I'm back from the joint purchasing office of the public postal operators. Their sorting centres still lift mail trays by hand from belts into cage trolleys, and the night shifts can't be staffed. They will tender for a six-axis industrial robot arm, 3,000 a year. Every figure gets proved at acceptance. Gripper and control cabinet are separate lots, so those faces are fixed.

**Handling**
- 20 kg at the tool face, gripper included. Reach 1.65 m from the turning axis to the wrist centre.
- Load moments at the wrist: 36 Nm on axes 4 and 5, 17 Nm on axis 6.
- Speeds, axes 1 to 6: 175, 175, 175, 360, 360 and 500°/s.
- Travel from upper arm level, lower arm upright: ±180°, -95 to +155°, -180 to +75°, ±400°, ±120°, ±400°.
- Cage shelves lie 300 to 1,700 mm above the floor. The wrist centre must get there 1,200 mm out from the turning axis.
- Trays slide into rails, so it must return to a taught place within 0.5 mm.

**Site**
- Feet within 650 x 650 mm on concrete, M20 anchors. At most 400 kg with whatever it stands on.
- Indoors, 5 to 45 °C, paper dust, IP54, 20 hours a day.

**Fixed faces**
- Tool: ISO 9409-1-40-4-M6.
- Cabinet: holds the six drives. One 32-pole size 16B power plug (500 V, 16 A) and one 12-pole M23 signal plug. Brake supply 24 V, fused at 4 A.

**Safety and upkeep**
- The arm must stay put when the drives drop out. With the drives off, a fitter must be able to free one axis at a time to release a trapped person.
- It must still know its position after three months unplugged.
- Their own fitters want to change the wrist on site with hand tools.

The designer's answer:

**What the trays ask of each joint**

The worst pose is the arm stretched level. The 36 Nm limit puts the 20 kg load 36 / (20 x 9.81) = 0.18 m beyond the wrist centre. I allow 52 kg for the lower arm, 51 kg for the elbow with motors and tube, and 15 kg for the wrist. These masses are estimates until weighed.

- Elbow: (51 x 0.17 + 15 x 0.74 + 20 x 0.98) x 9.81 = about 386 Nm.
- Shoulder: (52 x 0.33 + 51 x 0.87 + 15 x 1.44 + 20 x 1.68) x 9.81 = about 1,150 Nm.
- Turning: no weight to hold, but about 172 kg m² to swing.

At 20 hours a day these holding torques must lie within the rated torque, not the peak.

**Links and height**

The shoulder stands 150 forward of the turning axis. The lower arm is 700 long; the upper arm lies 115 above the elbow and reaches 795 to the wrist centre. Reach is 150 + 700 + √(115² + 795²) = 1,653 mm.

| Choice | Taken | Alternative | Why it loses |
|---|---|---|---|
| Height | 500 mm stand, shoulder 945 above the floor | robot on the floor | the top shelf lies √(1,050² + 1,255²) = 1,636 from the shoulder; the arm spans 1,503 |
| Elbow drive | motor across the elbow | motor at the shoulder with a parallel bar | the elbow turns 255°, and a bar passes dead centre within 180° |
| Lower arm | one arm beside the upper arm | a fork round it | its cheeks would stand over 237 apart to clear the elbow's cover |
| Wrist motors | above the elbow, shafts through the tube | two of them at the wrist | their cables would have to follow the tube through 800° of turn, and 2 x 2.15 kg would sit 0.71 m further out |
| Axis 1 stop | dog that swings over | fixed post of the same width | 36 mm pin and 12 mm post on radius 166 cost 17° of the full turn |

**Motors against loads**

| Axis | Ratio | Motor at full speed / its limit, rpm | Needed / rated, Nm |
|---|---|---|---|
| 1 | 79 x 47/25 = 148.5 | 4,330 / 4,500 | swing only / 800 |
| 2 | 148.5 | 4,330 / 4,500 | 1,150 / 1,225 |
| 3 | 140 | 4,080 / 4,500 | 386 / 412 |
| 4 | 7.5 x 8 = 60 | 3,600 / 5,000 | 41 (36, and 5 back from the shafts of axes 5 and 6) / 70 |
| 5 | 6 x 2.5 x 4 = 60 | 3,600 / 5,000 | 53 (36, and 17 back from axis 6) / 60 |
| 6 | 6 x 2 x 58/22 = 31.6 | 2,636, and 4,693 with axes 4 and 5 / 5,000 | 17 / 30 |

Motor 6 also turns with axes 4 and 5. With all three at full speed in the bad direction it needs ((500 + 360) x 12 + 360) / 6 x 58/22 = 4,693 rpm; a last pair of 4 would ask for 7,120. The lower ratio still takes only 17 / (31.6 x 0.85) = 0.63 Nm of the motor's 1.4. Motor 5 turns with axis 4 and reaches 3,840 rpm.

Axis 1 peaks at 2,400 Nm, so the stretched arm reaches full speed in 3.05 / (2,400 / 172) = 0.22 s at best, leaving out the rotors. Axes 1 to 3 use bought cycloidal reducers whose own main bearings carry the arm.

**A full turn with a hard stop**

A 36 mm pin under the turning frame pushes a pivoted dog onto one of two buffers, 33° to either side. At exactly half a turn the pin is still 3 mm clear of the dog, so the full ±180° is usable. A crash at full speed brings ½ x 172 x 3.05² = 800 J. The pin is meant to bend then and be replaced; whether pin, dog and posts can absorb that much has yet to be calculated. It stands in a bored socket 40 deep, and its M12 thread only keeps it there.

**Three drives through one tube**

Axis 4 turns the tube on two tapered roller bearings, 73 apart. The stretched load puts about 3 kN on the rear one, against a rating of some 100 kN. Axes 5 and 6 run through the tube on two concentric shafts to bevel gears in the wrist.

In the wrist, a pinion meshing directly with the final wheel would sit 62 behind axis 5, where the tilting body swings. An idler moves it back to 125. Each idler's pin floats 1 mm each way and is clamped where both meshes have least play. That matters for the 0.5 mm target, because the tooth flanks are hobbed and not ground after hardening. The wrist motors are shifted into mesh in the same way.

**Iron below, aluminium at the elbow**

The shoulder has about 75 Nm to spare, which is 11 kg at the elbow. So the elbow housing, gearcase and motor plate are aluminium. The lower arm is iron for stiffness: its peak bending stress is only about 13 MPa (3,000 Nm / 235,000 mm³), where ductile iron yields above 200.

| Pieces | Material | Process at 3,000 a year | What it asks of the shape |
|---|---|---|---|
| Base, frame, lower arm, tube, wrist housing, tilt body | ductile iron | sand casting, milling | draft, cores, raised pads to mill |
| Elbow housing | aluminium A356 | sand casting, milling | the same |
| Gearcase, motor plate, side covers | aluminium A356 | gravity die casting, machining | draft from one parting |
| Rear cover | PC-ABS | injection moulding | 3.5 mm wall, tapered screw pockets |
| Spur gears and pinions | 16MnCr5 | turning, hobbing, hardening at the teeth | room for the hob to run out |
| Spindle, trunnion, tool flange, pins | 42CrMo4 | turning | steps from both ends |
| Drive shafts | 42CrMo4 | sawn from ground tube and bar | one diameter throughout |
| Connector box, brackets, tongue, small covers | sheet steel | laser, some bent | square bends |
| Stand | S235 | plasma, saw, weld | pads milled after welding |

Motors with brake and resolver, reducers, bearings, seals and bevel gears are bought.

**Cables that never enter the tube**

The harness is clamped on a tongue that reaches from the connector box into the base. It then has a metre of length, coiled in the base and rising through the hollow reducer, to take up the turn. It passes the shoulder in a free loop, climbs the lower arm's outer face and loops into the elbow. All motors sit at or before the elbow, so no cable limits the ±400° axes.

A board in the connector box reads the six resolvers and keeps the turn counts on a battery. A second board carries six brake-release buttons.

The buttons' 24 V comes from the cabinet. With the cabinet dead no brake could be released, and a trapped person would stay held. So each arm is to get a 24 V, 2 Ah battery on a 16B plug, fused at 4 A and kept charged beside it; it isn't in the model yet. Plugged in instead of the cabinet's cable, it feeds the six buttons and can hold the shoulder's brake open at 0.9 A for 2 / 0.9 = 2.2 hours. Shoulder and elbow sink when freed, so the arm is propped first.

**Building and changing it**

Base, reducer and frame are joined on the bench and set on the stand. The shoulder reducer and lower arm follow. The upper arm is built complete with its reducer, whose case is then screwed to the lower arm. The wrist is its own unit on four M8 screws, reached from pockets in the tube's sides. Its bevel wheels run with pinions that stay in the tube, and lapped pairs would leave a spare wrist unmatched. So the bevel gears of axes 5 and 6 are bought as interchangeable ones, checked against a master gear and shimmed to a fixed distance. They cost more.

**Check against the brief**

| Target | Verdict |
|---|---|
| 20 kg | to be tested; on estimated masses axes 2 and 3 have only 6% to spare |
| Reach 1.65 m | met, 1,653 mm |
| Wrist moments 36, 36, 17 Nm | met by the drives: 41, 53 and 17 needed, rated 70, 60, 30; the fatigue of the teeth is still to be worked out |
| Speeds | gears and motor limits allow them, for axes 4 to 6 also together: in the bad direction motor 6 needs 4,693 rpm against 5,000. Lifting the stretched arm at 175°/s takes 1,150 x 3.05 / 0.85 = 4.1 kW from a 2.5 kW motor, a short peak to be tested; the motor's curve must first show 9.1 Nm at 4,330 rpm, or a larger one goes in |
| Travel | met at each joint. Near +155° the lower arm can touch a stand corner or the connector box at some turn angles, which the controller must bar. That stays open: the cabinet is another lot, and the buyer has to be asked |
| Shelves 300 to 1,700 at 1,200 | met, at most 1,293 from the shoulder of the 1,503 spanned |
| Return within 0.5 mm | to be tested; one arc minute of play in axis 1 is already 0.48 mm at full reach, so the reducers' play must be had from their maker first |
| Feet within 650 square, M20 | met, 584 square, 22 mm holes |
| 400 kg | met, 354 kg with the stand |
| IP54, 5 to 45 °C, 20 hours a day | to be tested; the reducers' life at this duty and the motors' torque at 45 °C need a sum before that |
| Tool and cabinet faces | tool face and both plugs fit; motors 1 and 2 draw short peaks of about 20 A through the 16 A contacts, to be tested; unless the plug's maker allows that, they must share the free contacts 19 to 24, if the buyer agrees |
| Brakes on 4 A | met, 3.1 A |
| Holds when the drives drop out | to be tested; all six motors have spring-set brakes, and the shoulder's must hold 1,150 / 148.5 = 7.7 Nm, and its rating isn't settled |
| Free one axis | met on the cabinet's 24 V, with one button to each brake; with the cabinet dead, open until the battery is added to the pieces |
| Position after three months | to be tested; 2.6 Ah over 2,160 hours allows the board 1.2 mA on average, and its draw must be measured |
| Wrist change on site | to be tested; four screws free it, and the play of its interchangeable bevel gears with the pinions in the tube has to be tested against the 0.5 mm |

Other weak spots: axes 4 to 6 have no hard stops and rely on the controller, so its safe limits belong in the same question to the buyer. The layshaft of axis 4 is matched to its case and wheel by tooth thickness, so a spare must be matched too.

design.py (build123d, millimetres) builds the pieces and their assembly, and ends with product, the parts list, where each made piece names the folder of its shop programs. Its other words: bodies: what moves as one, the first standing still; joins: how the copies of a body hold; joints: a tree, each at 0 in the pose drawn; stops: copies that meet at the end of a range; couples: gears, screws, belts and cables; followers: pushed along until they touch; order: each copy with the way it comes from, and how far; show: about six seconds of the product at work; stands: false if it is held, hung or bolted down; mounted: what a wall, door or bench holds; pushed: stays until it is moved on; yearly: how many are made in a year; spec: the ratings, loads, sizes and flows of such a product; drives: what moves each axis; tools: tool points with their payload; harnesses: wires and cables with their ends, holds and runs, cut to length. Part 1 of 5:

FILE: design.py
"""Six-axis industrial robot, 20 kg at 1.65 m, on a welded stand.

Every link is drawn in its own frame, X forward, Y left and Z up in the zero pose."""

import math
from bisect import bisect
from functools import cache
from itertools import accumulate
from typing import NamedTuple

from build123d import *


class Gear(NamedTuple):
    """thinned: this gear's share of the play in its mesh."""
    module: float
    teeth: int
    shift: float
    start: float
    end: float
    thinned: float = 0.01


class Key(NamedTuple):
    width: float
    high: float
    long: float
    sunk: float


class Bevel(NamedTuple):
    """The apex is the origin. hub: (diameter, end) steps behind the teeth; drive: its key, its spline, or the (diameter, place) of its pin."""
    module: float
    teeth: int
    mate: int
    face: float
    bore: float
    hub: tuple
    drive: tuple


class Round(NamedTuple):
    """A turned piece along Z: where it starts, then (diameter, end) steps outside and inside."""
    start: float
    outside: tuple
    inside: tuple = ()
    square_rim: bool = False


class Cut(NamedTuple):
    """A machined feature that opens toward way. A face lies at its places and clears depth above them; all others go depth down from there.
    kind: face, pocket, groove, seat (a bored fit), slot, spot, drill, ream, tap or fine tap.
    size: a diameter, (length, width, corner), a groove's two diameters, or a slot's (length, width, direction)."""
    kind: str
    size: object
    depth: float
    places: list
    way: tuple


class Motor(NamedTuple):
    square: float
    length: float
    pilot: float
    bolt_circle: float
    screw: int
    flange: float
    shaft: float
    nose: float
    socket: float
    socket_depth: float


class Reducer(NamedTuple):
    """Lengths count from the carrier's face."""
    plate: float
    plate_thick: float
    case: float
    flange: float
    flange_from: float
    flange_to: float
    length: float
    flange_circle: float
    flange_screw: int
    carrier_circle: float
    carrier_screw: int
    grip: float
    hollow: float
    crank: float
    pins: int


class RingSeat(NamedTuple):
    """An O-ring on a pilot: the pilot's diameter, the cord, and the height of its middle."""
    pilot: float
    cord: float
    height: float

    @property
    def size(self):
        return self.pilot - 2 * self.cord, self.cord

    def steps(self, land):
        """The land before the groove and the groove, as (diameter, end)."""
        return (land, self.height - 0.7 * self.cord), (self.pilot - 2 * SQUEEZED * self.cord, self.height + 0.7 * self.cord)


class SnapRing(NamedTuple):
    """As it lies in its groove: the diameters of the groove's floor and of the ring's free edge."""
    floor: float
    edge: float
    thick: float
    gap: float

    def groove(self, start):
        """As (diameter, end)."""
        return self.floor, start + self.thick + 0.1


FORE, AFT, LEFT, RIGHT, UP, DOWN = (1, 0, 0), (-1, 0, 0), (0, 1, 0), (0, -1, 0), (0, 0, 1), (0, 0, -1)
CENTRE = [(0, 0)]


def ring(diameter, angles, centre=(0, 0)):
    return [(centre[0] + diameter / 2 * math.cos(math.radians(a)), centre[1] + diameter / 2 * math.sin(math.radians(a))) for a in angles]


def grid(us, vs):
    return [(u, v) for u in us for v in vs]


def on_x(x, points):
    return [(x, y, z) for y, z in points]


def on_y(y, points):
    return [(x, y, z) for x, z in points]


def on_z(z, points):
    return [(x, y, z) for x, y in points]


def centres(a, b):
    return a.module * ((a.teeth + b.teeth) / 2 + a.shift + b.shift)


# ---- Links, pose and ranges
SHOULDER = (150, 445)
LOWER_ARM, ELBOW_RISE, FOREARM, FLANGE_REACH = 700, 115, 795, 85
POSE = (-20, -45, 47, 0, 88.4, 0)
RANGES = ((-180, 180), (-95, 155), (-180, 75), (-400, 400), (-120, 120), (-400, 400))

# ---- Fasteners and fits
PITCH = {3: 0.5, 4: 0.7, 5: 0.8, 6: 1, 8: 1.25, 10: 1.5, 12: 1.75, 16: 2, 20: 2.5}
FINE_PITCH = 1.5
CLEAR = {3: 3.4, 4: 4.5, 5: 5.5, 6: 6.6, 8: 9, 10: 11, 12: 13.5, 16: 18.5}
HEAD = {3: 5.5, 4: 7, 5: 8.5, 6: 10, 8: 13, 10: 16, 12: 18, 16: 24}
HEX_KEY = {3: 2.5, 4: 3, 5: 4, 6: 5, 8: 6, 10: 8, 12: 10, 16: 14}
BUTTON = {3: (5.7, 1.65, 2), 4: (7.6, 2.2, 2.5), 6: (10.5, 3.3, 4), 8: (14, 4.4, 5)}
CLINCH, STANDOFF_HOLE = {4: (5.4, 7.9, 2), 6: (8.7, 11, 4)}, {3: 4.2, 4: 7.1}
PRESS, JOURNAL, SLIP, LEAD_IN, DRILL_POINT = 0.03, 0.01, 0.04, 0.5, 140
THIN_RING_FIT, HUB_FIT, CUP_FIT = 0.004, 0.025, 0.08  # thin-section bearings; hubs shrunk on warm; steel cups in aluminium, tight up to 90 C
HUB_KEY, TUBE_KEY = Key(4, 4, 18, 2.5), Key(5, 3, 16, 1.9)  # DIN 6885 A, high and low form
GAUGE_PIN, MARK = 6, (3, 1)  # at zero a gauge pin passes two holes on axes 1 and 2, and two marks stand in line on the others
CORNERS = (45, 135, 225, 315)
SHIM, SQUEEZED, FOAM, SEAM = 0.5, 0.8, 3, 2  # rubber keeps this share of its thickness; foam is squeezed into a seam

# ---- Stand
STAND_HIGH = 500
STAND_SIDE, STAND_SHIFT, STAND_TOP, STAND_TUBE, STAND_WALL, STAND_CORNER = 470, 15, 24, 60, 4, 6
STAND_PLATE, STAND_PAD, STAND_HOLE = 25, 104, 160  # a pad under each foot is milled after welding
FOOT_PLATE, FOOT_THICK, FOOT_SHIFT, ANCHOR_HOLE, LOW_RAIL = 130, 15, 22, (36, 36), 110
LEG_LONG, RAIL_LONG, LEG_AT = STAND_HIGH - STAND_TOP - FOOT_THICK, STAND_SIDE - 2 * STAND_TUBE, (STAND_SIDE - STAND_TUBE) / 2

# ---- Bought drive units, insides
TURN_MOTOR = Motor(104, 226, 95, 115, 8, 14, 28, 33, 18, 30)
SHOULDER_MOTOR = Motor(130, 196, 110, 145, 8, 14, 28, 33, 18, 30)
ELBOW_MOTOR = Motor(90, 170, 80, 100, 6, 10, 22, 30, 14, 24)
WRIST_MOTOR = Motor(62, 160, 50, 70, 5, 8, 15, 14, 9, 20)
MOTOR_FLOAT, FACE_RING = 0.5, (54, 2)  # each wrist motor is shifted on its face seal to the least play
MAIN_REDUCER = Reducer(200, 14, 212, 254, 60, 82, 100, 232, 10, 140, 12, 80, 60, 75, 79)
ELBOW_REDUCER = Reducer(130, 11, 136, 170, 24, 38, 58, 153, 8, 88, 8, 45, 24, 38, 40)
CARRIER_ANGLES = [post + step for post in (60, 180, 300) for step in (-18.5, 0, 18.5)]
BASE_RING = [side * a for side in (1, -1) for a in range(30, 131, 20)]
ARM_RING = range(-100, 101, 20)
CRANK_EAR, CRANK_SHAFT, CRANK_ROOM, CRANK_RING = 100, 20, 76, (79, 2)
CRANK_SPLINES, CRANK_CORE, CRANK_TIPS, CRANK_SPLINE_WIDE, SPLINE_PLAY = 6, 18, 22, 5, 0.08  # ISO 14, sliding fit; the end screw clamps the wheel
CARRIER_PIN, CARRIER_PIN_SUNK, CARRIER_PIN_CIRCLE, CRANK_ANGLES = (10, 24), 14, 96, (0, 120, 240)
PILOT_LONG, MOTOR_CORD, REDUCER_CORD = 3.8, 1.5, 2

# ---- Spur stages before the two main reducers, from the carrier's face
MOTOR_SEAT = 78
CRANK_TEETH, MAIN_TEETH = Gear(1.5, 47, 0, 10, 28, 0.03), Gear(1.5, 25, 0, 9, 29, 0.03)
CRANK_WHEEL = Round(10, ((73.5, 28),), ((CRANK_CORE, 28),), True)
MAIN_PINION, PINION_ROOM = Round(9, ((40.5, 29), (22, 45), (TURN_MOTOR.socket + PRESS, 73))), 46

# ---- Base
BASE_TOP, BASE_RIM, FOOT_HIGH, FOOT_WIDE, FOOT_REACH = 118, 10, 35, 84, 230
FOOT_ANGLES = (0, 120, 240)
FOOT_HOLES = ring(410, FOOT_ANGLES)
BASE_PROFILE = [(0, 5), (182, 5), (180, 58), (172, 76), (126, 112), (125, 121), (0, 121)]
BASE_ROOM = [(0, -20), (146, -20), (146, 20), (160, 32), (160, 52), (154, 66), (124, 86), (102, 86), (102, 150), (0, 150)]
BASE_REAR, REAR_WIDE, REAR_HIGH, SYNC_POST = -228, 226, 180, (-214, -90, 248)
BUSH = Round(-4, ((25 - SLIP / 2, 8),), ((17, 8),))
BUSH_SLOT = (27, 25, LEFT)  # the second bush only clocks the base
BOTTOM_COVER, BOTTOM_SEAL, SHEET = 344, (296, 314), 2
BOTTOM_SCREWS = ring(328, range(30, 360, 60))
GASKET = 1.5
BOX_DEEP, BOX_WIDE, BOX_HIGH, BOX_MID, BOX_EAR, BOX_NOTCH = 76, 184, 138, 105, 111, 9
BOX_FRONT, BOX_SIDE_HIGH = BASE_REAR - SQUEEZED * GASKET, BOX_HIGH - 2 * SHEET - 0.4
BOX_REAR, BOX_TOP, BOX_FLOOR = BOX_FRONT - BOX_DEEP, BOX_MID + BOX_HIGH / 2, BOX_MID - BOX_HIGH / 2
BOX_SCREWS = grid((-103, 103), (BOX_MID - 50, BOX_MID + 50))
REAR_OPENING, OPENING_MID = (168, 122, 14), 103
TONGUE, TONGUE_THICK, TONGUE_MID, TONGUE_SCREWS = (142, 56, 6), 3, -203, grid((-266, -240), (-18, 18))
POWER_SOCKET, POWER_CUTOUT, SIGNAL_SOCKET, SIGNAL_CUTOUT = (60, BOX_MID), (35, 82), (-62, 132), 20
POWER_HOLES = grid((-16, 16), (-51.5, 51.5))  # bulkhead housing size 16B
POWER_SCREWS = [(POWER_SOCKET[0] + u, POWER_SOCKET[1] + v) for u, v in POWER_HOLES]
BASE_EARTH, BOX_EARTH, EYELET = (-194, 50, 108), (-10, 153), 1
PCB, STANDOFF, SPACER = 1.6, 8, 10
MEASURE_BOARD, MEASURE_AT = (112, 66), (-27, 78)
MEASURE_HOLES = grid((-51, 51), (-28, 28))
BRAKE_BOARD, BRAKE_AT = (140, 44), (-258, 0)
BRAKE_HOLES, BUTTONS = grid((-65, 65), (-16, 16)), grid(range(-50, 51, 20), (-10,))
BATTERY_AT, BATTERY_LUGS = (-4, 127), (-31, 31)
GUARD, BOOT = (196, 90, 3), 16

# ---- Turning frame
DECK = BASE_TOP + MAIN_REDUCER.flange_to
SHOULDER_FACE = -35
TURN_CRANK, SHOULDER_CRANK = (-MAIN_REDUCER.crank, 0), (SHOULDER[0], SHOULDER[1] - MAIN_REDUCER.crank)
TURN_MOTOR_AT = (TURN_CRANK[0] - centres(CRANK_TEETH, MAIN_TEETH), 0)
SHOULDER_MOTOR_AT = (SHOULDER[0], SHOULDER_CRANK[1] + centres(CRANK_TEETH, MAIN_TEETH))
SKIRT = [(0, 154), (137, 159), (140, 162), (140, 250), (136, 262), (124, 268), (0, 273)]
DRUM = [(0, -43), (121, -43), (126, -38), (128, 0), (127, 17), (122, 23), (115, 24), (112, 46), (0, 46)]
COLUMN = [(198, 40, 128, -40, 40, 3, 0), (232, -10, 186, -62, 62, 3.5, 0), (262, -48, 222, -70, 72, 4, 0), (305, -48, 238, -60, 64, 4, 0),
          (350, -46, 248, -40, 40, 4.5, 0), (425, -42, 262, -32, 20, 5, 0), (470, -14, 250, -30, 18, 5, 0), (535, 46, 215, -28, 16, 5, 0)]
MOTOR_BOSS = [(-72, 281), (-187, 281), (-187, 238), (-160, 199), (-72, 199)]
EYE, EYE_HOLE = [(-18, 450), (-12, 568), (120, 572), (120, 450)], (16, 538)
WINDOW_AT, WINDOW_BORE, WINDOW_FACE, TRUNK_GLAND = (-7, 308), 46, -78, (60, 60, 6)
GLAND_HOLES, GLAND_FLANGE = ring(66, CORNERS), 6
WINDOW_SCREWS = [(WINDOW_AT[0] + u, WINDOW_AT[1] + v) for u, v in GLAND_HOLES]
TURN_GAUGE, SHOULDER_GAUGE, GAUGE_LUG = (-172, SYNC_POST[1], 241), 138, [(124, 560), (138, 593), (162, 593), (176, 560)]
SKIRT_PAD, GUARD_BORE = 141, 58
CABLE_GUARD = Round(96, ((GUARD_BORE - 1, DECK), (GUARD_BORE + 3 * PRESS, DECK + 22)), ((51, DECK + 22),))
TURN_STOP, TURN_STOP_SEAT = (166, 0), 242
# A stop pin stands at its full diameter in a bored socket, and its thread only keeps it there. A crash at speed bends it, and it is replaced.
STOP_BORE, STOP_SOCKET, STOP_THREAD, STOP_TAP, STOP_FLATS, STOP_WAIST, DAMPER, DAMPER_SEAT = 36, 40, 12, 21, 30, 34, 54, (44, 68)
STOP_PIN = Round(-STOP_SOCKET - 18, ((STOP_THREAD, -STOP_SOCKET - 4), (9.4, -STOP_SOCKET), (STOP_BORE - SLIP, DAMPER_SEAT[0]), (STOP_WAIST, DAMPER_SEAT[1]), (STOP_BORE - SLIP, 80)))
# The stop pin swings the dog over and squeezes it onto one of two buffers, so that axis 1 is stopped only beyond half a turn each way.
# The dog's slender tip stays on the pin's circle, where the pin meets it from the side on its way back.
DOG_AT, DOG_SEAT, DOG_SWING, DOG_PIVOT = (-214, 0), 181, 33, 12
DOG_HUB, DOG_TAPER, DOG_LONG, DOG_WIDE, DOG_THICK = 24, 22, 65, 12, 15
DOG_BUFFER, BUFFER_ALONG, DOG_POST, DOG_POSTS = (30, 18), 33, 38, grid((-200,), (-51, 51))  # the posts stand just outside the pin's path and back the dog
BUFFER_AT = Vector(DOG_AT) + Vector(BUFFER_ALONG, (DOG_WIDE + DOG_BUFFER[0]) / 2).rotate(Axis.Z, DOG_SWING)
DOG_BUFFERS = grid((BUFFER_AT.X,), (-BUFFER_AT.Y, BUFFER_AT.Y))
SHOULDER_STOP, SHOULDER_STOP_TURN, STOP_LUG = 158, 18, 36
ELBOW_STOP, ELBOW_STOP_TURN, BUMPER, ELBOW_LUG = 110, 22, 38, 30
BUMPER_CORE = Round(0, ((26, 22),), ((12.5, 10), (19, 22)), True)
SHELF_SCREWS, SHELF_FOOT, SHELF_TOP, SHELF_OUT, SHELF_WIDE, BRACKET_SHEET = grid((-16, 16), (218,)), 204, 276, 214, 70, 4

# ---- Lower arm, from axis 2
ARM_MID, ARM_INNER, HUB_OUTER, ARM_WALL = -152, -128, -158, 9
SHOULDER_HUB, ELBOW_FACE = SHOULDER_FACE - MAIN_REDUCER.flange_to, -88
ELBOW_HUB = ELBOW_FACE - ELBOW_REDUCER.flange_to
ARM_ROWS = [(z, -half, half, outer, ARM_INNER, 5, ARM_MID) for z, half, outer in
            ((-56, 60, -210), (22, 70, -228), (58, 96, -244), (130, 94, -254), (320, 85, -254), (540, 75, -245), (645, 71, -216), (688, 46, -198), (738, 42, -192))]
ARM_ROOM = [(48, -88, 88, -236, ARM_INNER, 5, ARM_MID), *ARM_ROWS[3:6], (625, -71, 71, -221, ARM_INNER, 5, ARM_MID)]
ARM_WINDOWS, ARM_WINDOW = (330, 494), (52, 74, 20)
ARM_BOSSES, ARM_PAD = grid((-54, 54), (212, 412)) + grid((-28, 28), (76,)), -257
ARM_LEDGE = [(70, 240), (98, 246), (98, 294), (70, 300)]
ARM_EARTH = (-26, ARM_PAD, 262)
ARM_CLAMPS = ((160, 0), (560, -25))  # place along the arm, and lean

# ---- Elbow housing and its cover, from axis 3. Facets are (outward normal, a point on it).
ELBOW_EDGE, ELBOW_SIDE, ELBOW_WALL, COVER_WALL, COVER_SLEEVE = 14, 97, -83, 3.5, 10.8
COVER_FRONT, HOUSING_FRONT, PLATE_FLOOR, PLATE_FRONT, CASE_FLANGE, CASE_FLOOR, CASE_FRONT, NECK_END = 88, 107, 122, 140, 152, 179, 194, 291
HOOD = [(FORE, (140, 0, 0)), (RIGHT, (0, -ELBOW_SIDE, 0)), (LEFT, (0, ELBOW_SIDE, 0)), ((0, 0.03, 1), (0, 0, 235)), ((-3, 0.1, 1), (-141, 0, 148)),
        ((-1, 0.03, 0), (-141, 0, 0)), ((-3, 0.15, -4), (-141, 0, 64)), (DOWN, (0, 0, 0)), ((-3, 4, 0), (-104, ELBOW_SIDE, 0))]
BULGE = [(FORE, (150, 0, 0)), (RIGHT, (0, -ELBOW_SIDE, 0)), (LEFT, (0, 140, 0)), ((-1, 3.2, 4), (88, 140, 80)), ((-7, 0.2, -1), (-116, 0, 45)),
         ((0, 0.03, -1), (0, 0, -101)), ((-1, 1.1, -3.4), (-95, 140, -58)), (UP, (0, 0, 118))]
COVER_SCREWS, COVER_POCKETS = [(68, 90, 208), (68, 90, 135), (68, 131, 44), (68, 131, -66)], (25, 25, 47, 47)
POCKET_WIDE, POCKET_LEAN, COVER_CORNER = 14.5, 15, 2
RIM_SCREWS = [(Vector(near).project_to_plane(Plane(point, z_dir=normal)), Vector(normal).normalized())
              for near, (normal, point) in (((-143, -68, 106), HOOD[5]), ((-50, -68, -103), BULGE[5]))]
MOTOR_WINDOW, ELBOW_MOTOR_SEAT, CABLE_ENTRY = (144, 164, 12), -45, (-24, -68)
CASE_SCREWS, CASE_DOWELS = grid((-84, 84), (50, 135, 218)), grid((-85, 85), (82,))
CASE_OUTLINE, CASE_MID, NECK = (2 * ELBOW_SIDE, 199, 16), 134, 155
EQUIPMENT_HOLES, SIDE_HOLES = [(-65, 195), (-65, 128), (70, 195)], grid((97,), (158, 196))
SYNC_PAD, SYNC_PAD_AT, NECK_BOSS = (58, 18, 8), 124, (258, 68, 78)
LOOP_MID, LOOP_WIDE, LOOP_FOOT, LOOP_TOP, LOOP_OUT = -80, 64, -16, 20, 252
LOOP_SCREWS, LOOP_CLAMP = grid((-58, -84), (-4,)), (222, -96)

# ---- Gears of axes 4 to 6 in the gearcase, along the upper arm from axis 3
# Layshafts are sorted by tooth thickness after hardening, and each is matched to its case and roll wheel.
ROLL_TEETH, LAY_TEETH = Gear(1.25, 105, -0.3, 163, 177), Gear(1.25, 14, 0.3, 161, 178)
LAY_WHEEL_TEETH, ROLL_PINION_TEETH = Gear(0.8, 112, -0.3, 124, 132), Gear(0.8, 14, 0.3, 123.5, 132.5)
OUTER_TEETH, BEND_PINION_TEETH = Gear(1, 72, 0, 143, 151), Gear(1, 18, 0, 142.5, 151.5)
INNER_TEETH, TWIST_PINION_TEETH = Gear(1, 58, 0, 133, 141), Gear(1, 22, 0, 132.5, 141.5)  # motor 6 also turns with axes 4 and 5, and stays below 5000 rpm
AXIS_4 = (0, ELBOW_RISE)
LAY_AT = ring(2 * centres(ROLL_TEETH, LAY_TEETH), [120], AXIS_4)[0]
WRIST_MOTORS = [(LAY_AT[0] + centres(LAY_WHEEL_TEETH, ROLL_PINION_TEETH), LAY_AT[1]), (36, ELBOW_RISE - 27), (-32, ELBOW_RISE - 24)]
PINION_SHANK = WRIST_MOTOR.socket + 0.016
MOTOR_NOSE = HOUSING_FRONT + WRIST_MOTOR.nose
ROLL_PINION = Round(103, ((PINION_SHANK, MOTOR_NOSE), (10, 123.5), (13.28, 132.5)))
BEND_PINION = Round(103, ((PINION_SHANK, MOTOR_NOSE), (14, 142.5), (20, 151.5)))
TWIST_PINION = Round(103, ((PINION_SHANK, MOTOR_NOSE), (14, 132.5), (24, 141.5)))
LAY_SEAT, LAY_JOURNAL, OUTER_SEAT = 14, 12, 20 + JOURNAL
LAYSHAFT = Round(114, ((10 + JOURNAL, 122), (LAY_SEAT, 144), (17, 147), (15, 161), (20.75, 178), (15, CASE_FLOOR - 0.4), (LAY_JOURNAL, 188.5)))
LAY_WHEEL = Round(124, ((90.72, 132), (26, 144)), ((LAY_SEAT - HUB_FIT, 144),), True)
ROLL_WHEEL = Round(163, ((133, 177), (82, 182 - SHIM)), ((37 - JOURNAL, 172), (31, 178), (68, 182 - SHIM)), True)
OUTER_WHEEL = Round(143, ((74, 151), (32, 162), (25.4, 163)), ((OUTER_SEAT - HUB_FIT, 163),), True)
INNER_SEAT = 10 - SLIP  # the inner shaft's bushes close to 10 under the shrunk hubs
INNER_WHEEL = Round(124, ((20, 133), (60, 141)), ((INNER_SEAT, 141),), True)
LAY_KEY, TUBE_KEYS, INNER_PIN = 134, (153, 621), 128.5
ROLL_WHEEL_SCREWS, ROLL_WHEEL_SEAT = ring(55, range(0, 360, 45)), 170

# ---- Roll spindle, arm tube and drive shafts
TUBE_REAR, TUBE_FRONT, TUBE_SEAT, TUBE_PILOT, WRIST_PILOT = 318, 610, 594, 66, 104
ROLL_BEARINGS, ROLL_SEAL = (182, 255), 282
SPINDLE = Round(178, ((68 - SLIP, 182), (70 + PRESS, 207), (68, 255), (70 + PRESS, 280), (80, 282), (120, 293), (152, TUBE_REAR), (TUBE_PILOT - SLIP, 322)), ((42, 186), (40, 322)))
SPINDLE_CONE = (297, 123)
SPINDLE_SCREWS, SPINDLE_SEAT = ring(96, [22.5 + 45 * k for k in range(8)]), 302
TUBE_ROWS = [(x, -high, high, -wide, wide, n, 0) for x, high, wide, n in
             ((314, 62, 63, 2), (340, 56, 56, 2), (372, 51, 51, 2), (440, 48, 48, 2), (505, 45, 46, 2.1), (545, 52, 52, 2.7), (585, 65, 61, 3.9), (600, 66, 62, 4), (618, 66, 62, 4))]
TUBE_ROOM = [(0, 285), (29, 285), (29, 345), (41, 365), (38, 500), (42, 560), (42, 580), (34, 590), (13, 590), (13, 650), (0, 650)]
TUBE_PANEL = [(346, -27, 27, -57, 57, 6, 0), (400, -27, 27, -54, 54, 6, 0), (500, -27, 27, -50, 50, 6, 0), (575, -27, 27, -52, 52, 6, 0)]
WRIST_SCREWS, PANEL_HOLES = grid((-44, 44), (-50, 50)), grid((366,), (-12, 12))
O_RING, O_GROOVE = (108, 2), 1.5
OUTER_SHAFT, INNER_SHAFT = Round(143 + SHIM, ((OUTER_SEAT, 634 - SHIM),), ((12, 634 - SHIM),)), Round(124, ((INNER_SEAT, 654),))
SHAFT_BEARINGS, SHAFT_BUSH, BUSH_LONG = (163, 600), 14, 10

# ---- Wrist, from its centre
WRIST_REAR, WRIST_SIDE, FORK, FORK_FLOOR, TILT_SIDE, TILT_FRONT, CAP_FRONT = TUBE_FRONT - FOREARM, 57, 38, -71, 36, 64, 72
WRIST_ROWS = [(-189, -66, 66, -62, 62, 4, 0), (-150, -65, 65, -62, 62, 4.2, 0), (-70, -68, 68, -62, 62, 6, 0), (-12, -70, 70, -62, 62, 8, 0)]
WRIST_DRUM = [(0, -60), (69, -60), (72, -38), (73, 0), (72, 38), (69, 60), (0, 60)]
FINAL_TEETH, IDLER_TEETH, CROSS_TEETH = Gear(1.25, 84, 0.3, 60, 70), Gear(1.25, 51, -0.2, 60, 70), Gear(1.25, 14, 0.3, 59.5, 70.5)
# Each idler stands off the line between its two mates, on a pin that floats 1 each way round its screw. It is pushed into both meshes to the least play, and clamped.
CROSS_AT, IDLER_REACH = (-125, 0), centres(FINAL_TEETH, IDLER_TEETH)
IDLER_ANGLE = math.degrees(math.acos((IDLER_REACH ** 2 + CROSS_AT[0] ** 2 - centres(IDLER_TEETH, CROSS_TEETH) ** 2) / (2 * IDLER_REACH * CROSS_AT[0])))
IDLER_AT, IDLER_FLOAT, IDLER_SEAT = ring(2 * IDLER_REACH, [IDLER_ANGLE])[0], 2, 62
CROSS_SEAT, CROSS_KEY, CROSS_RACE = 12 + JOURNAL, 29, 41.1
CROWN_HUB = (CROSS_SEAT - HUB_FIT, ((24, 38), (19, CROSS_RACE - SHIM)), HUB_KEY)
BEND_BEVEL, BEND_CROWN = Bevel(1.5, 24, 60, 10, OUTER_SEAT - HUB_FIT, ((32, 58), (26, 61 - SHIM)), TUBE_KEY), Bevel(1.5, 60, 24, 10, *CROWN_HUB)
TWIST_BEVEL, TWIST_CROWN = Bevel(1.25, 18, 36, 7, INNER_SEAT, ((18, 34),), (3, 29)), Bevel(1.25, 36, 18, 7, *CROWN_HUB)
MITRE_TOE, MITRE_RACE, MITRE_SPLINE, END_WASHER = 18, 38, Gear(0.7, 24, 0.2, 18.3, 29, 0), 2.5
MITRE = Bevel(2.5, 18, 18, 10, 15.9, ((32, 35), (36, MITRE_RACE - SHIM)), MITRE_SPLINE)
MITRE_STUB = ((18.48, MITRE_SPLINE.end), (15.3, MITRE_RACE - 0.3))
CROSS_SHAFT = Round(18, ((CROSS_SEAT, 57), (15, 59.5), (20.75, 70.5)))
# Each ring of an idler's bearing stands between a shoulder and a snap ring, SB 42 in the idler and SW 25 on its pin
IDLER_RING, PIN_RING, IDLER_RACE, IDLER_HUB, IDLER_END = SnapRing(43.2, 38.6, 1.5, 8), SnapRing(24.4, 27.4, 1.2, 4), (60, 69), 48, 71.6
IDLER_BORE = 42 - 0.02  # N6, for an outer ring that turns under its load
IDLER = Round(59, ((IDLER_HUB, IDLER_TEETH.start), (65.75, IDLER_TEETH.end), (IDLER_HUB, IDLER_END)),
              ((38, IDLER_RACE[0]), (IDLER_BORE, IDLER_RACE[1]), IDLER_RING.groove(IDLER_RACE[1]), (IDLER_BORE, IDLER_END)), True)
IDLER_PIN = Round(WRIST_SIDE, ((34, 59), (29, IDLER_RACE[0]), (25 + JOURNAL, IDLER_RACE[1]), PIN_RING.groove(IDLER_RACE[1]), (25 + JOURNAL, IDLER_END)),
                  ((10 + IDLER_FLOAT, IDLER_SEAT), (HEAD[10] + IDLER_FLOAT + 0.5, IDLER_END)))
TILT_RACE, TILT_SEAT, JOURNAL_RING = (44, 54), 31, RingSeat(70, 1.5, 33.4)
TILT_JOURNAL = (*JOURNAL_RING.steps(70 + THIN_RING_FIT), (70 + THIN_RING_FIT, TILT_RACE[1] + SHIM))
TILT_WHEEL = Round(TILT_SEAT, (*TILT_JOURNAL, (76, 60), (108.25, 70)), ((32 - JOURNAL, 40), (28, 45), (36, 70)), True)
TRUNNION = Round(TILT_SEAT, (*TILT_JOURNAL, (76, 59)), ((42 - JOURNAL, 50), (36, 59)))
# The twist wheel's shaft runs right through the tilt body, with a bearing on each side of its mitre gear; a screw in its end clamps the stack.
TWIST_WHEEL = Round(-39.7, ((15 + JOURNAL, MITRE_SPLINE.start), *MITRE_STUB, (20 + JOURNAL, 50), (25, 60), (108.25, 70)), (), True)
TWIST_SPACER = Round(-TILT_SEAT, ((19, 15), (24, MITRE_TOE)), ((15.2, MITRE_TOE),))
TRUNNION_SCREWS, TRUNNION_SEAT = ring(59, range(45, 316, 54)), 53
RETAINER_SCREWS, RETAINER_THICK = grid((0,), (-22, 22)), 1.5
SIDE_COVER = ((WRIST_SIDE - 1.5, 68), (64, 67.5), (72, 63), (76, 56))  # (height, radius round axis 5)
SIDE_ROOM, SIDE_TAIL, SIDE_SEAT, SIDE_GASKET = ((WRIST_SIDE - 3, 57), (72, 56)), 27, 65, 1
SIDE_LEAN = math.degrees(math.asin(SIDE_TAIL / -CROSS_AT[0]))
SIDE_SCREWS = [*ring(125, (-95, -32, 32, 95)), *grid((-68,), (-49, 49)), *ring(71, (-125, 125), CROSS_AT)]
# The tool face is ISO 9409-1-40-4-M6.
# A screw in the flange's inner end clamps the mitre gear against the inner rings of a matched pair of bearings, back to back.
TOOL_FLANGE = Round(MITRE_SPLINE.start, (*MITRE_STUB, (30 + JOURNAL, TILT_FRONT), (37, 65.5), (50, FLANGE_REACH)), ((0, FLANGE_REACH - 6), (25, FLANGE_REACH)))
TOOL_CIRCLE, NOSE_ACROSS, NOSE_RING = 40, 73, (55, 1.5)
NOSE_CAP = Round(TILT_FRONT, ((NOSE_ACROSS, CAP_FRONT),), ((51.5, CAP_FRONT - 4), (58, CAP_FRONT)))
CAP_CIRCLE = 65
CAP_SCREWS = ring(CAP_CIRCLE, range(30, 360, 60))

# ---- Bearings and seals: bore, outside, width
TAPER_32014, BALL_61905, BALL_61904 = (70, 110, 25), (25, 42, 9), (20, 37, 9)
BALL_6000, BALL_6002, BALL_6004 = (10, 26, 8), (15, 32, 9), (20, 42, 12)
NEEDLE_1210, NEEDLE_PLAY = (LAY_JOURNAL, 16, 10), 0.03  # the layshaft's hardened front journal slides into the needles; its ball bearing locates it
ANGULAR_3201, ANGULAR_71814, ANGULAR_7006 = (12, 32, 15.9), (70, 90, 10), (30, 55, 13)
SEAL_4, SEAL_5, SEAL_6 = (120, 140, 7.5), (70, 80, 5), (50, 58, 4)
SPINDLE_SEAL, TUBE_SEAL, INNER_SEAL = (20, 42, 7), (20, 32, 7), (10, SHAFT_BUSH, 3)  # they keep the oil of gearcase and wrist out of the arm tube
# Laminated shims, 1 thick as bought, are peeled at assembly to set the bearings' preload, the bevel gears' fixed distances, the mitre gears' play and the inner shaft's end play: bore, outside
SHIMS = {"Roll": (68.2, 82), "Tilt": (70.2, 76), "Twist": (20.2, 26), "Flange": (30.2, 36), "Nose": (50, 54.8), "Bevel": (20.2, 25), "Crown": (12.2, 17), "Bush": (14.2, 18)}

# ---- Harness clamps to DIN 3015: length, width, height, screw pitch
CLAMP, CLAMP_GRIP = (50, 30, 36, 33), 27
TRUNK_BORE, ARM_BORE, CLIP_BORE = 25, 20, 16
CLIP_EYE = (0, 17, 11.5)
BASE_CLAMP, SHELF_CLAMP, SHELF_TURN = (-150, 0), (10, -182), -50
SKIRT_WAY = (*ring(2, [125])[0], 0)
SKIRT_CLIP, COLUMN_CLIP, REAR_CLIP = (SKIRT[2][0] * SKIRT_WAY[0], SKIRT[2][0] * SKIRT_WAY[1], 216), (22, 62, 352), (-190, 0, 256)
ELBOW_CLIP = (-4, -32, -85)


def axis_at(point, way, across=None):
    """A frame whose Z runs along way."""
    return Plane(point, across or (LEFT if abs(way[0]) > 0.9 else FORE), way).location


BASE = Pos(0, 0, STAND_HIGH) * Rot(0, 0, 180)
FRAME = BASE * Rot(0, 0, POSE[0])
LOWER = FRAME * Pos(SHOULDER[0], 0, SHOULDER[1]) * Rot(0, POSE[1], 0)
UPPER = LOWER * Pos(0, 0, LOWER_ARM) * Rot(0, POSE[2], 0)
TUBE = UPPER * Pos(0, 0, ELBOW_RISE) * Rot(POSE[3], 0, 0)
WRIST = TUBE * Pos(FOREARM, 0, 0)
TILT = WRIST * Rot(0, POSE[4], 0)
UPRIGHT = Plane((0, 0, 0), UP, LEFT)
LENGTHWISE = Plane((0, 0, 0), FORE, RIGHT)
STANDING = (Align.CENTER, Align.CENTER, Align.MIN)


# ======== Sculpted bodies

def cross_section(x, y0, y1, z0, z1, n, mid, slope):
    """The outline across X at x: y0 to y1 wide at height mid, z0 to z1 high, n (above, below) full. Both halves lean in from mid by slope, the draft."""
    y, half, edges = (y0 + y1) / 2, (y1 - y0) / 2, []
    for high, power in zip((z1 - mid, z0 - mid), n):
        lean = min(slope * abs(high), 0.6 * half)
        turns = [k * math.pi / 400 for k in range(401)]
        rise = [abs(math.sin(t)) ** (2 / power) if 0 < k < 400 else 0 for k, t in enumerate(turns)]
        fine = [(x, y + (half - lean * r) * math.copysign(abs(math.cos(t)) ** (2 / power), math.cos(t)), mid + high * r) for t, r in zip(turns, rise)]
        run = [0, *accumulate(map(math.dist, fine, fine[1:]))]
        spots = [(bisect(run, s := run[-1] * k / 12) - 1, s) for k in range(1, 12)]
        inner = [Vector(fine[i]) + (Vector(fine[i + 1]) - fine[i]) * ((s - run[i]) / (run[i + 1] - run[i])) for i, s in spots]
        ways = [Vector(0, -lean, way * high).normalized() * (run[-1] / 12) for way in (1, -1)]
        edges.append(Edge.make_spline([Vector(fine[0]), *inner, Vector(fine[-1])], ways, parameters=list(range(13)), scale=False))
    return Wire(edges)


def dome(row, depth):
    """Rows that close an end over depth."""
    x, y0, y1, z0, z1, n, mid = row
    y = (y0 + y1) / 2
    return [(x + depth * (1 - math.sqrt(1 - f * f)), y + (y0 - y) * f, y + (y1 - y) * f, mid + (z0 - mid) * f, mid + (z1 - mid) * f, n, mid)
            for f in (0.12, 0.2, 0.3, 0.4, 0.5, 0.6, 0.7, 0.8, 0.87, 0.93, 0.97, 0.99, 1)]


def even(rows):
    """Rows at even steps, on curves that pass through the given ones and never overshoot them."""
    flat = [(*r[:5], *(r[5] if isinstance(r[5], tuple) else (r[5], r[5])), r[6]) for r in rows]
    steps = [math.hypot(b[0] - a[0], max(abs(v - u) for u, v in zip(a[1:5], b[1:5]))) for a, b in zip(flat, flat[1:])]
    rates = [[(v - u) / h for u, v in zip(a, b)] for a, b, h in zip(flat, flat[1:], steps)]
    slopes = [rates[0], *([2 * p * q / (p + q) if p * q > 0 else 0 for p, q in zip(a, b)] for a, b in zip(rates, rates[1:])), rates[-1]]
    out, count = [], min(max(round(sum(steps) / 15), 20), 40)
    for i in range(count):
        s, k = i * sum(steps) / (count - 1), 0
        while k < len(steps) - 1 and s > steps[k]:
            s, k = s - steps[k], k + 1
        t, h = s / steps[k], steps[k]
        r = [(1 + 2 * t) * (1 - t) ** 2 * a + t * (1 - t) ** 2 * h * p + t * t * (3 - 2 * t) * b + t * t * (t - 1) * h * q
             for a, b, p, q in zip(flat[k], flat[k + 1], slopes[k], slopes[k + 1])]
        out.append((*r[:5], (r[5], r[6]), r[7]))
    return out


def body(rows, at, wall=0, start=0, end=0, draft=1.5):
    """A smooth solid along X of the plane at, through rows (x, y0, y1, z0, z1, n, mid), less a wall all round; start and end are the depths of domes."""
    rows = [(x, y0 + wall, y1 - wall, z0 + wall, z1 - wall, n, mid) for x, y0, y1, z0, z1, n, mid in rows]
    rows = even([*(dome(rows[0], start) if start else rows[:1]), *rows[1:-1], *(dome(rows[-1], -end)[::-1] if end else rows[-1:])])
    near = [(rows[max(k - 1, 0)], rows[min(k + 1, len(rows) - 1)]) for k in range(len(rows))]
    steep = [min(math.hypot(1, max(abs(b[1] - a[1]), abs(b[2] - a[2])) / (b[0] - a[0])), 4) for a, b in near]
    return Solid.make_loft([at * cross_section(*r, math.tan(math.radians(draft)) * s) for r, s in zip(rows, steep)])


def faceted(facets, edge, wall=0):
    """The convex solid inside the facets with all its edges rounded, less a wall all round."""
    with BuildPart() as solid:
        Box(900, 900, 900)
        for normal, point in facets:
            split(bisect_by=Plane(point, z_dir=normal).offset(-edge), keep=Keep.BOTTOM)
        offset(amount=edge - wall, kind=Kind.ARC)
    return solid.part


def spun(profile, point=(0, 0, 0), way=UP):
    """A (radius, height) profile revolved about way."""
    with BuildPart() as solid:
        with BuildSketch(Plane.XZ):
            Polygon(*profile, align=None)
        revolve(axis=Axis.Z)
    return axis_at(point, way) * solid.part


def rod(diameter, start, end, point=(0, 0, 0), way=UP):
    return axis_at(point, way) * Solid.make_cylinder(diameter / 2, end - start, Plane.XY.offset(start))


def boss(diameter, high, top, way, draft=4):
    """A drafted round boss whose top lies at top."""
    return spun([(0, -high), (diameter / 2 + high * math.tan(math.radians(draft)), -high), (diameter / 2, 0), (0, 0)], top, way)


def slab(x0, x1, y0, y1, z0, z1):
    return Solid.make_box(x1 - x0, y1 - y0, z1 - z0, Plane((x0, y0, z0)))


def pad(size, high, top, way, draft=0, across=None):
    """A rounded rectangle (length, width, corner) at top, which widens by its draft over high below it."""
    grow = high * math.tan(math.radians(draft))
    with BuildPart() as solid:
        with BuildSketch():
            RectangleRounded(*size)
        if draft:
            with BuildSketch(Plane.XY.offset(-high)):
                RectangleRounded(size[0] + 2 * grow, size[1] + 2 * grow, size[2] + grow)
            loft(ruled=True)
        else:
            extrude(amount=-high)
    return axis_at(top, way, across) * solid.part


def web(outline, half, corner, edge, draft=2):
    """An (x, z) outline, drafted both ways from y = 0, with rounded corners and edges."""
    with BuildPart() as solid:
        with BuildSketch(Plane.XZ) as sketch:
            Polygon(*outline, align=None)
            fillet(sketch.vertices(), corner)
        extrude(amount=half, both=True, taper=draft)
        fillet([e for e in solid.edges() if abs(e.center().Y) > half - 0.01], edge)
    return solid.part


def blend(casting, feature, radius):
    """Adds a feature to the casting that is being built, with a fillet where the two meet."""
    add(feature)
    fillet(casting.edges(Select.NEW), radius)


def draft_end(point, way, pull):
    """Trims the end toward way of the casting that is being built, so that it falls away from the parting through point."""
    for lean in (0.018, -0.018):
        split(bisect_by=Plane(point, z_dir=Vector(way) + Vector(pull) * lean), keep=Keep.BOTTOM)


# ======== Machined features, turned pieces and teeth

def pitch_of(cut):
    return FINE_PITCH if cut.kind == "fine tap" else PITCH[cut.size]


def cutter(cut):
    """What one cut takes away, with its place at the origin and its way along Z."""
    top, floor = (cut.depth, 0) if cut.kind == "face" else (0, -cut.depth)
    if cut.kind == "groove":
        return rod(cut.size[1], floor, top) - rod(cut.size[0], floor, top)
    if cut.kind == "slot":
        along = toward(axis_at((0, 0, 0), cut.way).inverse(), cut.size[2])
        with BuildPart() as slot:
            with BuildSketch():
                SlotOverall(*cut.size[:2], rotation=math.degrees(math.atan2(along.Y, along.X)))
            extrude(amount=floor)
        return slot.part
    if isinstance(cut.size, tuple):
        return pad(cut.size, cut.depth, (0, 0, top), UP)
    r, point = cut.size / 2, 1 / math.tan(math.radians(DRILL_POINT / 2))
    if cut.kind == "seat":
        return spun([(0, 0), (r + LEAD_IN, 0), (r, -LEAD_IN), (r, floor), (0, floor)])
    if cut.kind in ("drill", "ream"):
        return spun([(0, 0), (r, 0), (r, floor), (0, floor - r * point)])
    if cut.kind.endswith("tap"):
        core, end = r - pitch_of(cut) / 2, floor - 2 * pitch_of(cut)
        return spun([(0, 0), (r, 0), (r, floor), (core, floor), (core, end), (0, end - core * point)])
    return rod(cut.size, floor, top)


def machine(cuts):
    """Takes the cuts from the part that is being built."""
    tools = [axis_at(place, cut.way) * tool for cut in cuts for tool in [cutter(cut)] for place in cut.places]
    if tools:
        add(tools, mode=Mode.SUBTRACT, clean=False)


def half_section(piece):
    """The (radius, height) outline of a turned piece, each outside corner with a lead-in."""
    def steps(rows):
        starts = [piece.start, *(end for _, end in rows)]
        return [point for (d, end), start in zip(rows, starts) for point in ((d / 2, start), (d / 2, end))]

    corners = steps(piece.outside) + steps(piece.inside or ((0, piece.outside[-1][1]),))[::-1]
    outline = []
    for a, b, c in zip(corners[-1:] + corners, corners, corners[1:] + corners[:1]):
        convex = (b[0] - a[0]) * (c[1] - b[1]) > (b[1] - a[1]) * (c[0] - b[0])
        lead = min(LEAD_IN, 0.3 * math.dist(a, b), 0.3 * math.dist(b, c))
        if convex and b[0] > 0 and lead > 0.2 and not (piece.square_rim and b[0] == max(corners)[0]):
            outline += [tuple(u + (v - u) * lead / math.dist(b, other) for u, v in zip(b, other)) for other in (a, c)]
        else:
            outline.append(b)
    return outline


def half_gap(gear, radius):
    """Half the angle of the gap between two 20 degree involute teeth at a radius, in radians."""
    pressure, (module, teeth, shift, *_) = math.radians(20), gear
    roll = math.acos(min(module * teeth / 2 * math.cos(pressure) / radius, 1))
    tooth = (math.pi / 2 + 2 * shift * math.tan(pressure) - gear.thinned / module) / teeth
    return math.pi / teeth - tooth - (math.tan(pressure) - pressure) + (math.tan(roll) - roll)


def tooth_gaps(gear):
    """The ring of metal that the hob takes away; a gap lies on +X. The flanks are hobbed to size and run in, for want of a gear grinder."""
    m, pitch = gear.module, gear.module * (gear.teeth / 2 + gear.shift)
    radii = (pitch - 0.9 * m, pitch, pitch + 1.05 * m)
    flank = [(r, half_gap(gear, r)) for r in radii]
    root = (pitch - 1.25 * m, min(0.62 * flank[0][1], 0.36 * m / pitch))
    sides = [[Vector(r * math.cos(t := 2 * math.pi * k / gear.teeth + way * a), r * math.sin(t), gear.start) for r, a in (root, *flank)]
             for k in range(gear.teeth) for way in (-1, 1)]
    edges = []
    for down, up, following in zip(sides[::2], sides[1::2], sides[2::2] + sides[:1]):
        edges += [Edge.make_three_point_arc(*down[:0:-1]), Edge.make_line(down[1], down[0]), Edge.make_line(down[0], up[0]),
                  Edge.make_line(up[0], up[1]), Edge.make_three_point_arc(*up[1:]), Edge.make_line(up[3], following[3])]
    rim = Wire.make_circle(pitch + 3 * m, Plane.XY.offset(gear.start))
    return Solid.extrude(Face(rim, [Wire(edges)]), (0, 0, gear.end - gear.start))


def turned(piece, *gears, cuts=(), grooves=()):
    with BuildPart() as solid:
        with BuildSketch(Plane.XZ):
            Polygon(*half_section(piece), align=None)
        revolve(axis=Axis.Z)
        machine(cuts)
        for gaps in (*grooves, *map(tooth_gaps, gears)):
            add(gaps, mode=Mode.SUBTRACT, clean=False)
    return solid.part


def cross_hole(diameter, height, across):
    return Cut("ream", diameter, across + 1, [(across / 2, 0, height)], FORE)


def keyseat(key, shaft, *heights):
    return Cut("slot", (key.long, key.width, UP), key.sunk, [(shaft / 2, 0, z) for z in heights], FORE)


def keyway_top(key, bore):
    return round(bore) / 2 + key.high - key.sunk + 0.2


def keyway(key, bore):
    return slab(0, keyway_top(key, bore), -key.width / 2, key.width / 2, 0, 200)


def crank_splines(tips, wide, start, end):
    return [Rot(0, 0, 360 * k / CRANK_SPLINES) * slab(CRANK_CORE / 3, tips / 2, -wide / 2, wide / 2, start, end) for k in range(CRANK_SPLINES)]


def face_groove(o_ring, places, way):
    return Cut("groove", (o_ring[0] - 1, o_ring[0] + 5), O_GROOVE, places, way)


def mark(place, way):
    return Cut("drill", *MARK, [place], way)


def clamp_holes(centre, turn):
    return ring(CLAMP[3], (turn + 90, turn - 90), centre)


def oil_port(place, way, wall, above=6):
    passage = [Cut("drill", 10, wall + 4, [place], way)] if wall > 14 else []
    return [Cut("spot", 20, above, [tuple(Vector(place) + Vector(way) * above)], way), Cut("fine tap", 12, min(wall, 14) + 4, [place], way), *passage]


def stop_socket(mouth, way):
    return [Cut("seat", STOP_BORE, STOP_SOCKET, [mouth], way), Cut("tap", STOP_THREAD, STOP_TAP, [tuple(Vector(mouth) - Vector(way) * STOP_SOCKET)], way)]


def stop_lugs(centre, radius, reach, first, last):
    """Two round lugs that a damper on that radius meets at the angles first and last; reach is their distance from it."""
    beyond = math.degrees(2 * math.asin(reach / 2 / radius))
    return ring(2 * radius, (first - beyond, last + beyond), centre)


# ======== Base

BASE_CUTS = [
    Cut("face", 130, 8, on_z(0, FOOT_HOLES), DOWN),
    Cut("pocket", BOTTOM_COVER + 4, BASE_RIM, on_z(0, CENTRE), DOWN),
    Cut("pocket", BOTTOM_SEAL[1] + 2, SEAM, on_z(BASE_RIM, CENTRE), DOWN),
    Cut("drill", CLEAR[16], FOOT_HIGH + 6, on_z(0, FOOT_HOLES), DOWN),
    Cut("seat", BUSH_SLOT[1], 9, on_z(0, FOOT_HOLES[1:2]), DOWN),
    Cut("slot", BUSH_SLOT, 9, on_z(0, FOOT_HOLES[2:]), DOWN),
    Cut("tap", 6, 13, on_z(BASE_RIM, BOTTOM_SCREWS), DOWN),
    Cut("pocket", 290, 4, on_z(BASE_TOP + 4, CENTRE), UP),
    Cut("seat", MAIN_REDUCER.case, 21, on_z(BASE_TOP, CENTRE), UP),
    Cut("pocket", 34, 8, on_z(FOOT_HIGH + 8, FOOT_HOLES), UP),
    Cut("tap", 10, 21, on_z(BASE_TOP, ring(MAIN_REDUCER.flange_circle, BASE_RING)), UP),
    Cut("spot", 22, 16, on_z(102, grid((0,), (-154, 154))), UP),
    Cut("tap", 12, 11, on_z(86, grid((0,), (-154, 154))), UP),
    Cut("pocket", (40, 46, 11), 3, on_z(DOG_SEAT + 3, [DOG_AT]), UP),
    Cut("tap", 10, 19, on_z(DOG_SEAT, [DOG_AT]), UP),
    Cut("pocket", DOG_BUFFER[0] + 0.4, DOG_BUFFER[1] + 1, on_z(DOG_SEAT + DOG_BUFFER[1] + 1, DOG_BUFFERS), UP),
    Cut("tap", 8, 12, on_z(DOG_SEAT, DOG_BUFFERS), UP),
    Cut("spot", 12, 4, [(SYNC_POST[0] - 12, *TURN_GAUGE[1:])], AFT),
    Cut("ream", GAUGE_PIN, 20, [(SYNC_POST[0] - 8, *TURN_GAUGE[1:])], AFT),
    Cut("face", (REAR_WIDE + 10, REAR_HIGH + 10, 2), 12, [(BASE_REAR, 0, REAR_HIGH / 2)], AFT),
    Cut("tap", 6, 15, on_x(BASE_REAR, BOX_SCREWS), AFT),
    Cut("spot", 20, 4, [(BASE_EARTH[0] - 4, *BASE_EARTH[1:])], AFT),
    Cut("tap", 6, 10, [BASE_EARTH], AFT),
]


@cache
def base_casting():
    with BuildPart() as base:
        # Rear box, hollowed at its front for the path of the stop pin
        add(pad((150, REAR_WIDE - 6, 6), REAR_HIGH - 5, (BASE_REAR + 73, 0, REAR_HIGH), UP, 1.2))
        fillet(base.edges().group_by(Axis.Z)[-1], 4)
        add(spun([(0, 100), (166, 100), (172, 122), (200, 182), (0, 182)]), mode=Mode.SUBTRACT)
        blend(base, spun(BASE_PROFILE), 8)
        add(pad((23, 36, 5), 7, (*DOG_AT, DOG_SEAT + 2), UP, 3))
        for post, seat in zip(on_z(DOG_SEAT + DOG_BUFFER[1], DOG_POSTS), on_z(DOG_SEAT + 2, DOG_BUFFERS)):
            add([boss(DOG_POST, 48, post, UP, 1.5), boss(26, 30, seat, UP, 1.5)])
        blend(base, boss(20, SYNC_POST[2] - REAR_HIGH + 8, SYNC_POST, UP, 1.5), 3)
        for place in on_z(BASE_TOP + 2.5, ring(MAIN_REDUCER.flange_circle + 14, BASE_RING)):
            add(boss(28, 32, place, UP, 10))
        foot = pad((116, FOOT_WIDE, 22), FOOT_HIGH - 3, (FOOT_REACH - 60, 0, FOOT_HIGH + 2), UP, 3)
        sole = pad((62, FOOT_WIDE - 4, 20), 8, (FOOT_REACH - 34, 0, -3), DOWN, 8)
        rib = faceted([((0, 1, 0.05), (0, 7, 40)), ((0, -1, 0.05), (0, -7, 40)), ((1, 0, 1), (FOOT_REACH - 14, 0, FOOT_HIGH)), (UP, (0, 0, 114)),
                       ((1, 0, 0.05), (FOOT_REACH - 14, 0, FOOT_HIGH)), ((-1, 0, 0.05), (112, 0, 114)), (DOWN, (0, 0, 20))], 2.5)
        with PolarLocations(0, len(FOOT_ANGLES)):
            add([foot, sole, Pos(0, 33, 0) * rib, Pos(0, -33, 0) * rib])
    return base.part


@cache
def base_room():
    with BuildPart() as room:
        add(pad((110, 180, 12), 146, (BASE_REAR + 69, 0, 166), UP))
        add(spun([(0, 86), (178, 86), (186, 120), (210, 170), (0, 170)]), mode=Mode.SUBTRACT)
        add(spun(BASE_ROOM))
        add(pad(REAR_OPENING, 58, (BASE_REAR - 40, 0, OPENING_MID), AFT))
        add(boss(16, 26, Vector(BASE_EARTH) - (2, 0, 0), AFT), mode=Mode.SUBTRACT)
    return room.part


def make_base():
    with BuildPart() as base:
        add(base_casting())
        add(base_room(), mode=Mode.SUBTRACT)
        machine(BASE_CUTS)
    return base.part


# ======== Turning frame

TURN_SEAT, SHOULDER_SEAT = DECK + MOTOR_SEAT, SHOULDER_FACE + MOTOR_SEAT
TURN_MOTOR_SCREWS = ring(TURN_MOTOR.bolt_circle, CORNERS, TURN_MOTOR_AT)
SHOULDER_MOTOR_SCREWS = ring(SHOULDER_MOTOR.bolt_circle, CORNERS, SHOULDER_MOTOR_AT)

FRAME_LUGS = stop_lugs(SHOULDER, SHOULDER_STOP, (DAMPER + STOP_LUG) / 2 + 3, *(90 + SHOULDER_STOP_TURN - end for end in RANGES[1][::-1]))
# Fill, level and drain of axis 2, then of axis 1
FRAME_PORTS = [((132, SHOULDER_SEAT - 1, 531), LEFT, 14), ((234, SHOULDER_SEAT - 1, 420), LEFT, 14), ((SHOULDER[0], SHOULDER_SEAT - 1, 334), LEFT, 36, 14),
               ((-70, 86, 268), UP, 12), ((20, SKIRT_PAD - 1, 244), LEFT, 14), ((-141, -54, 213), RIGHT, 38)]
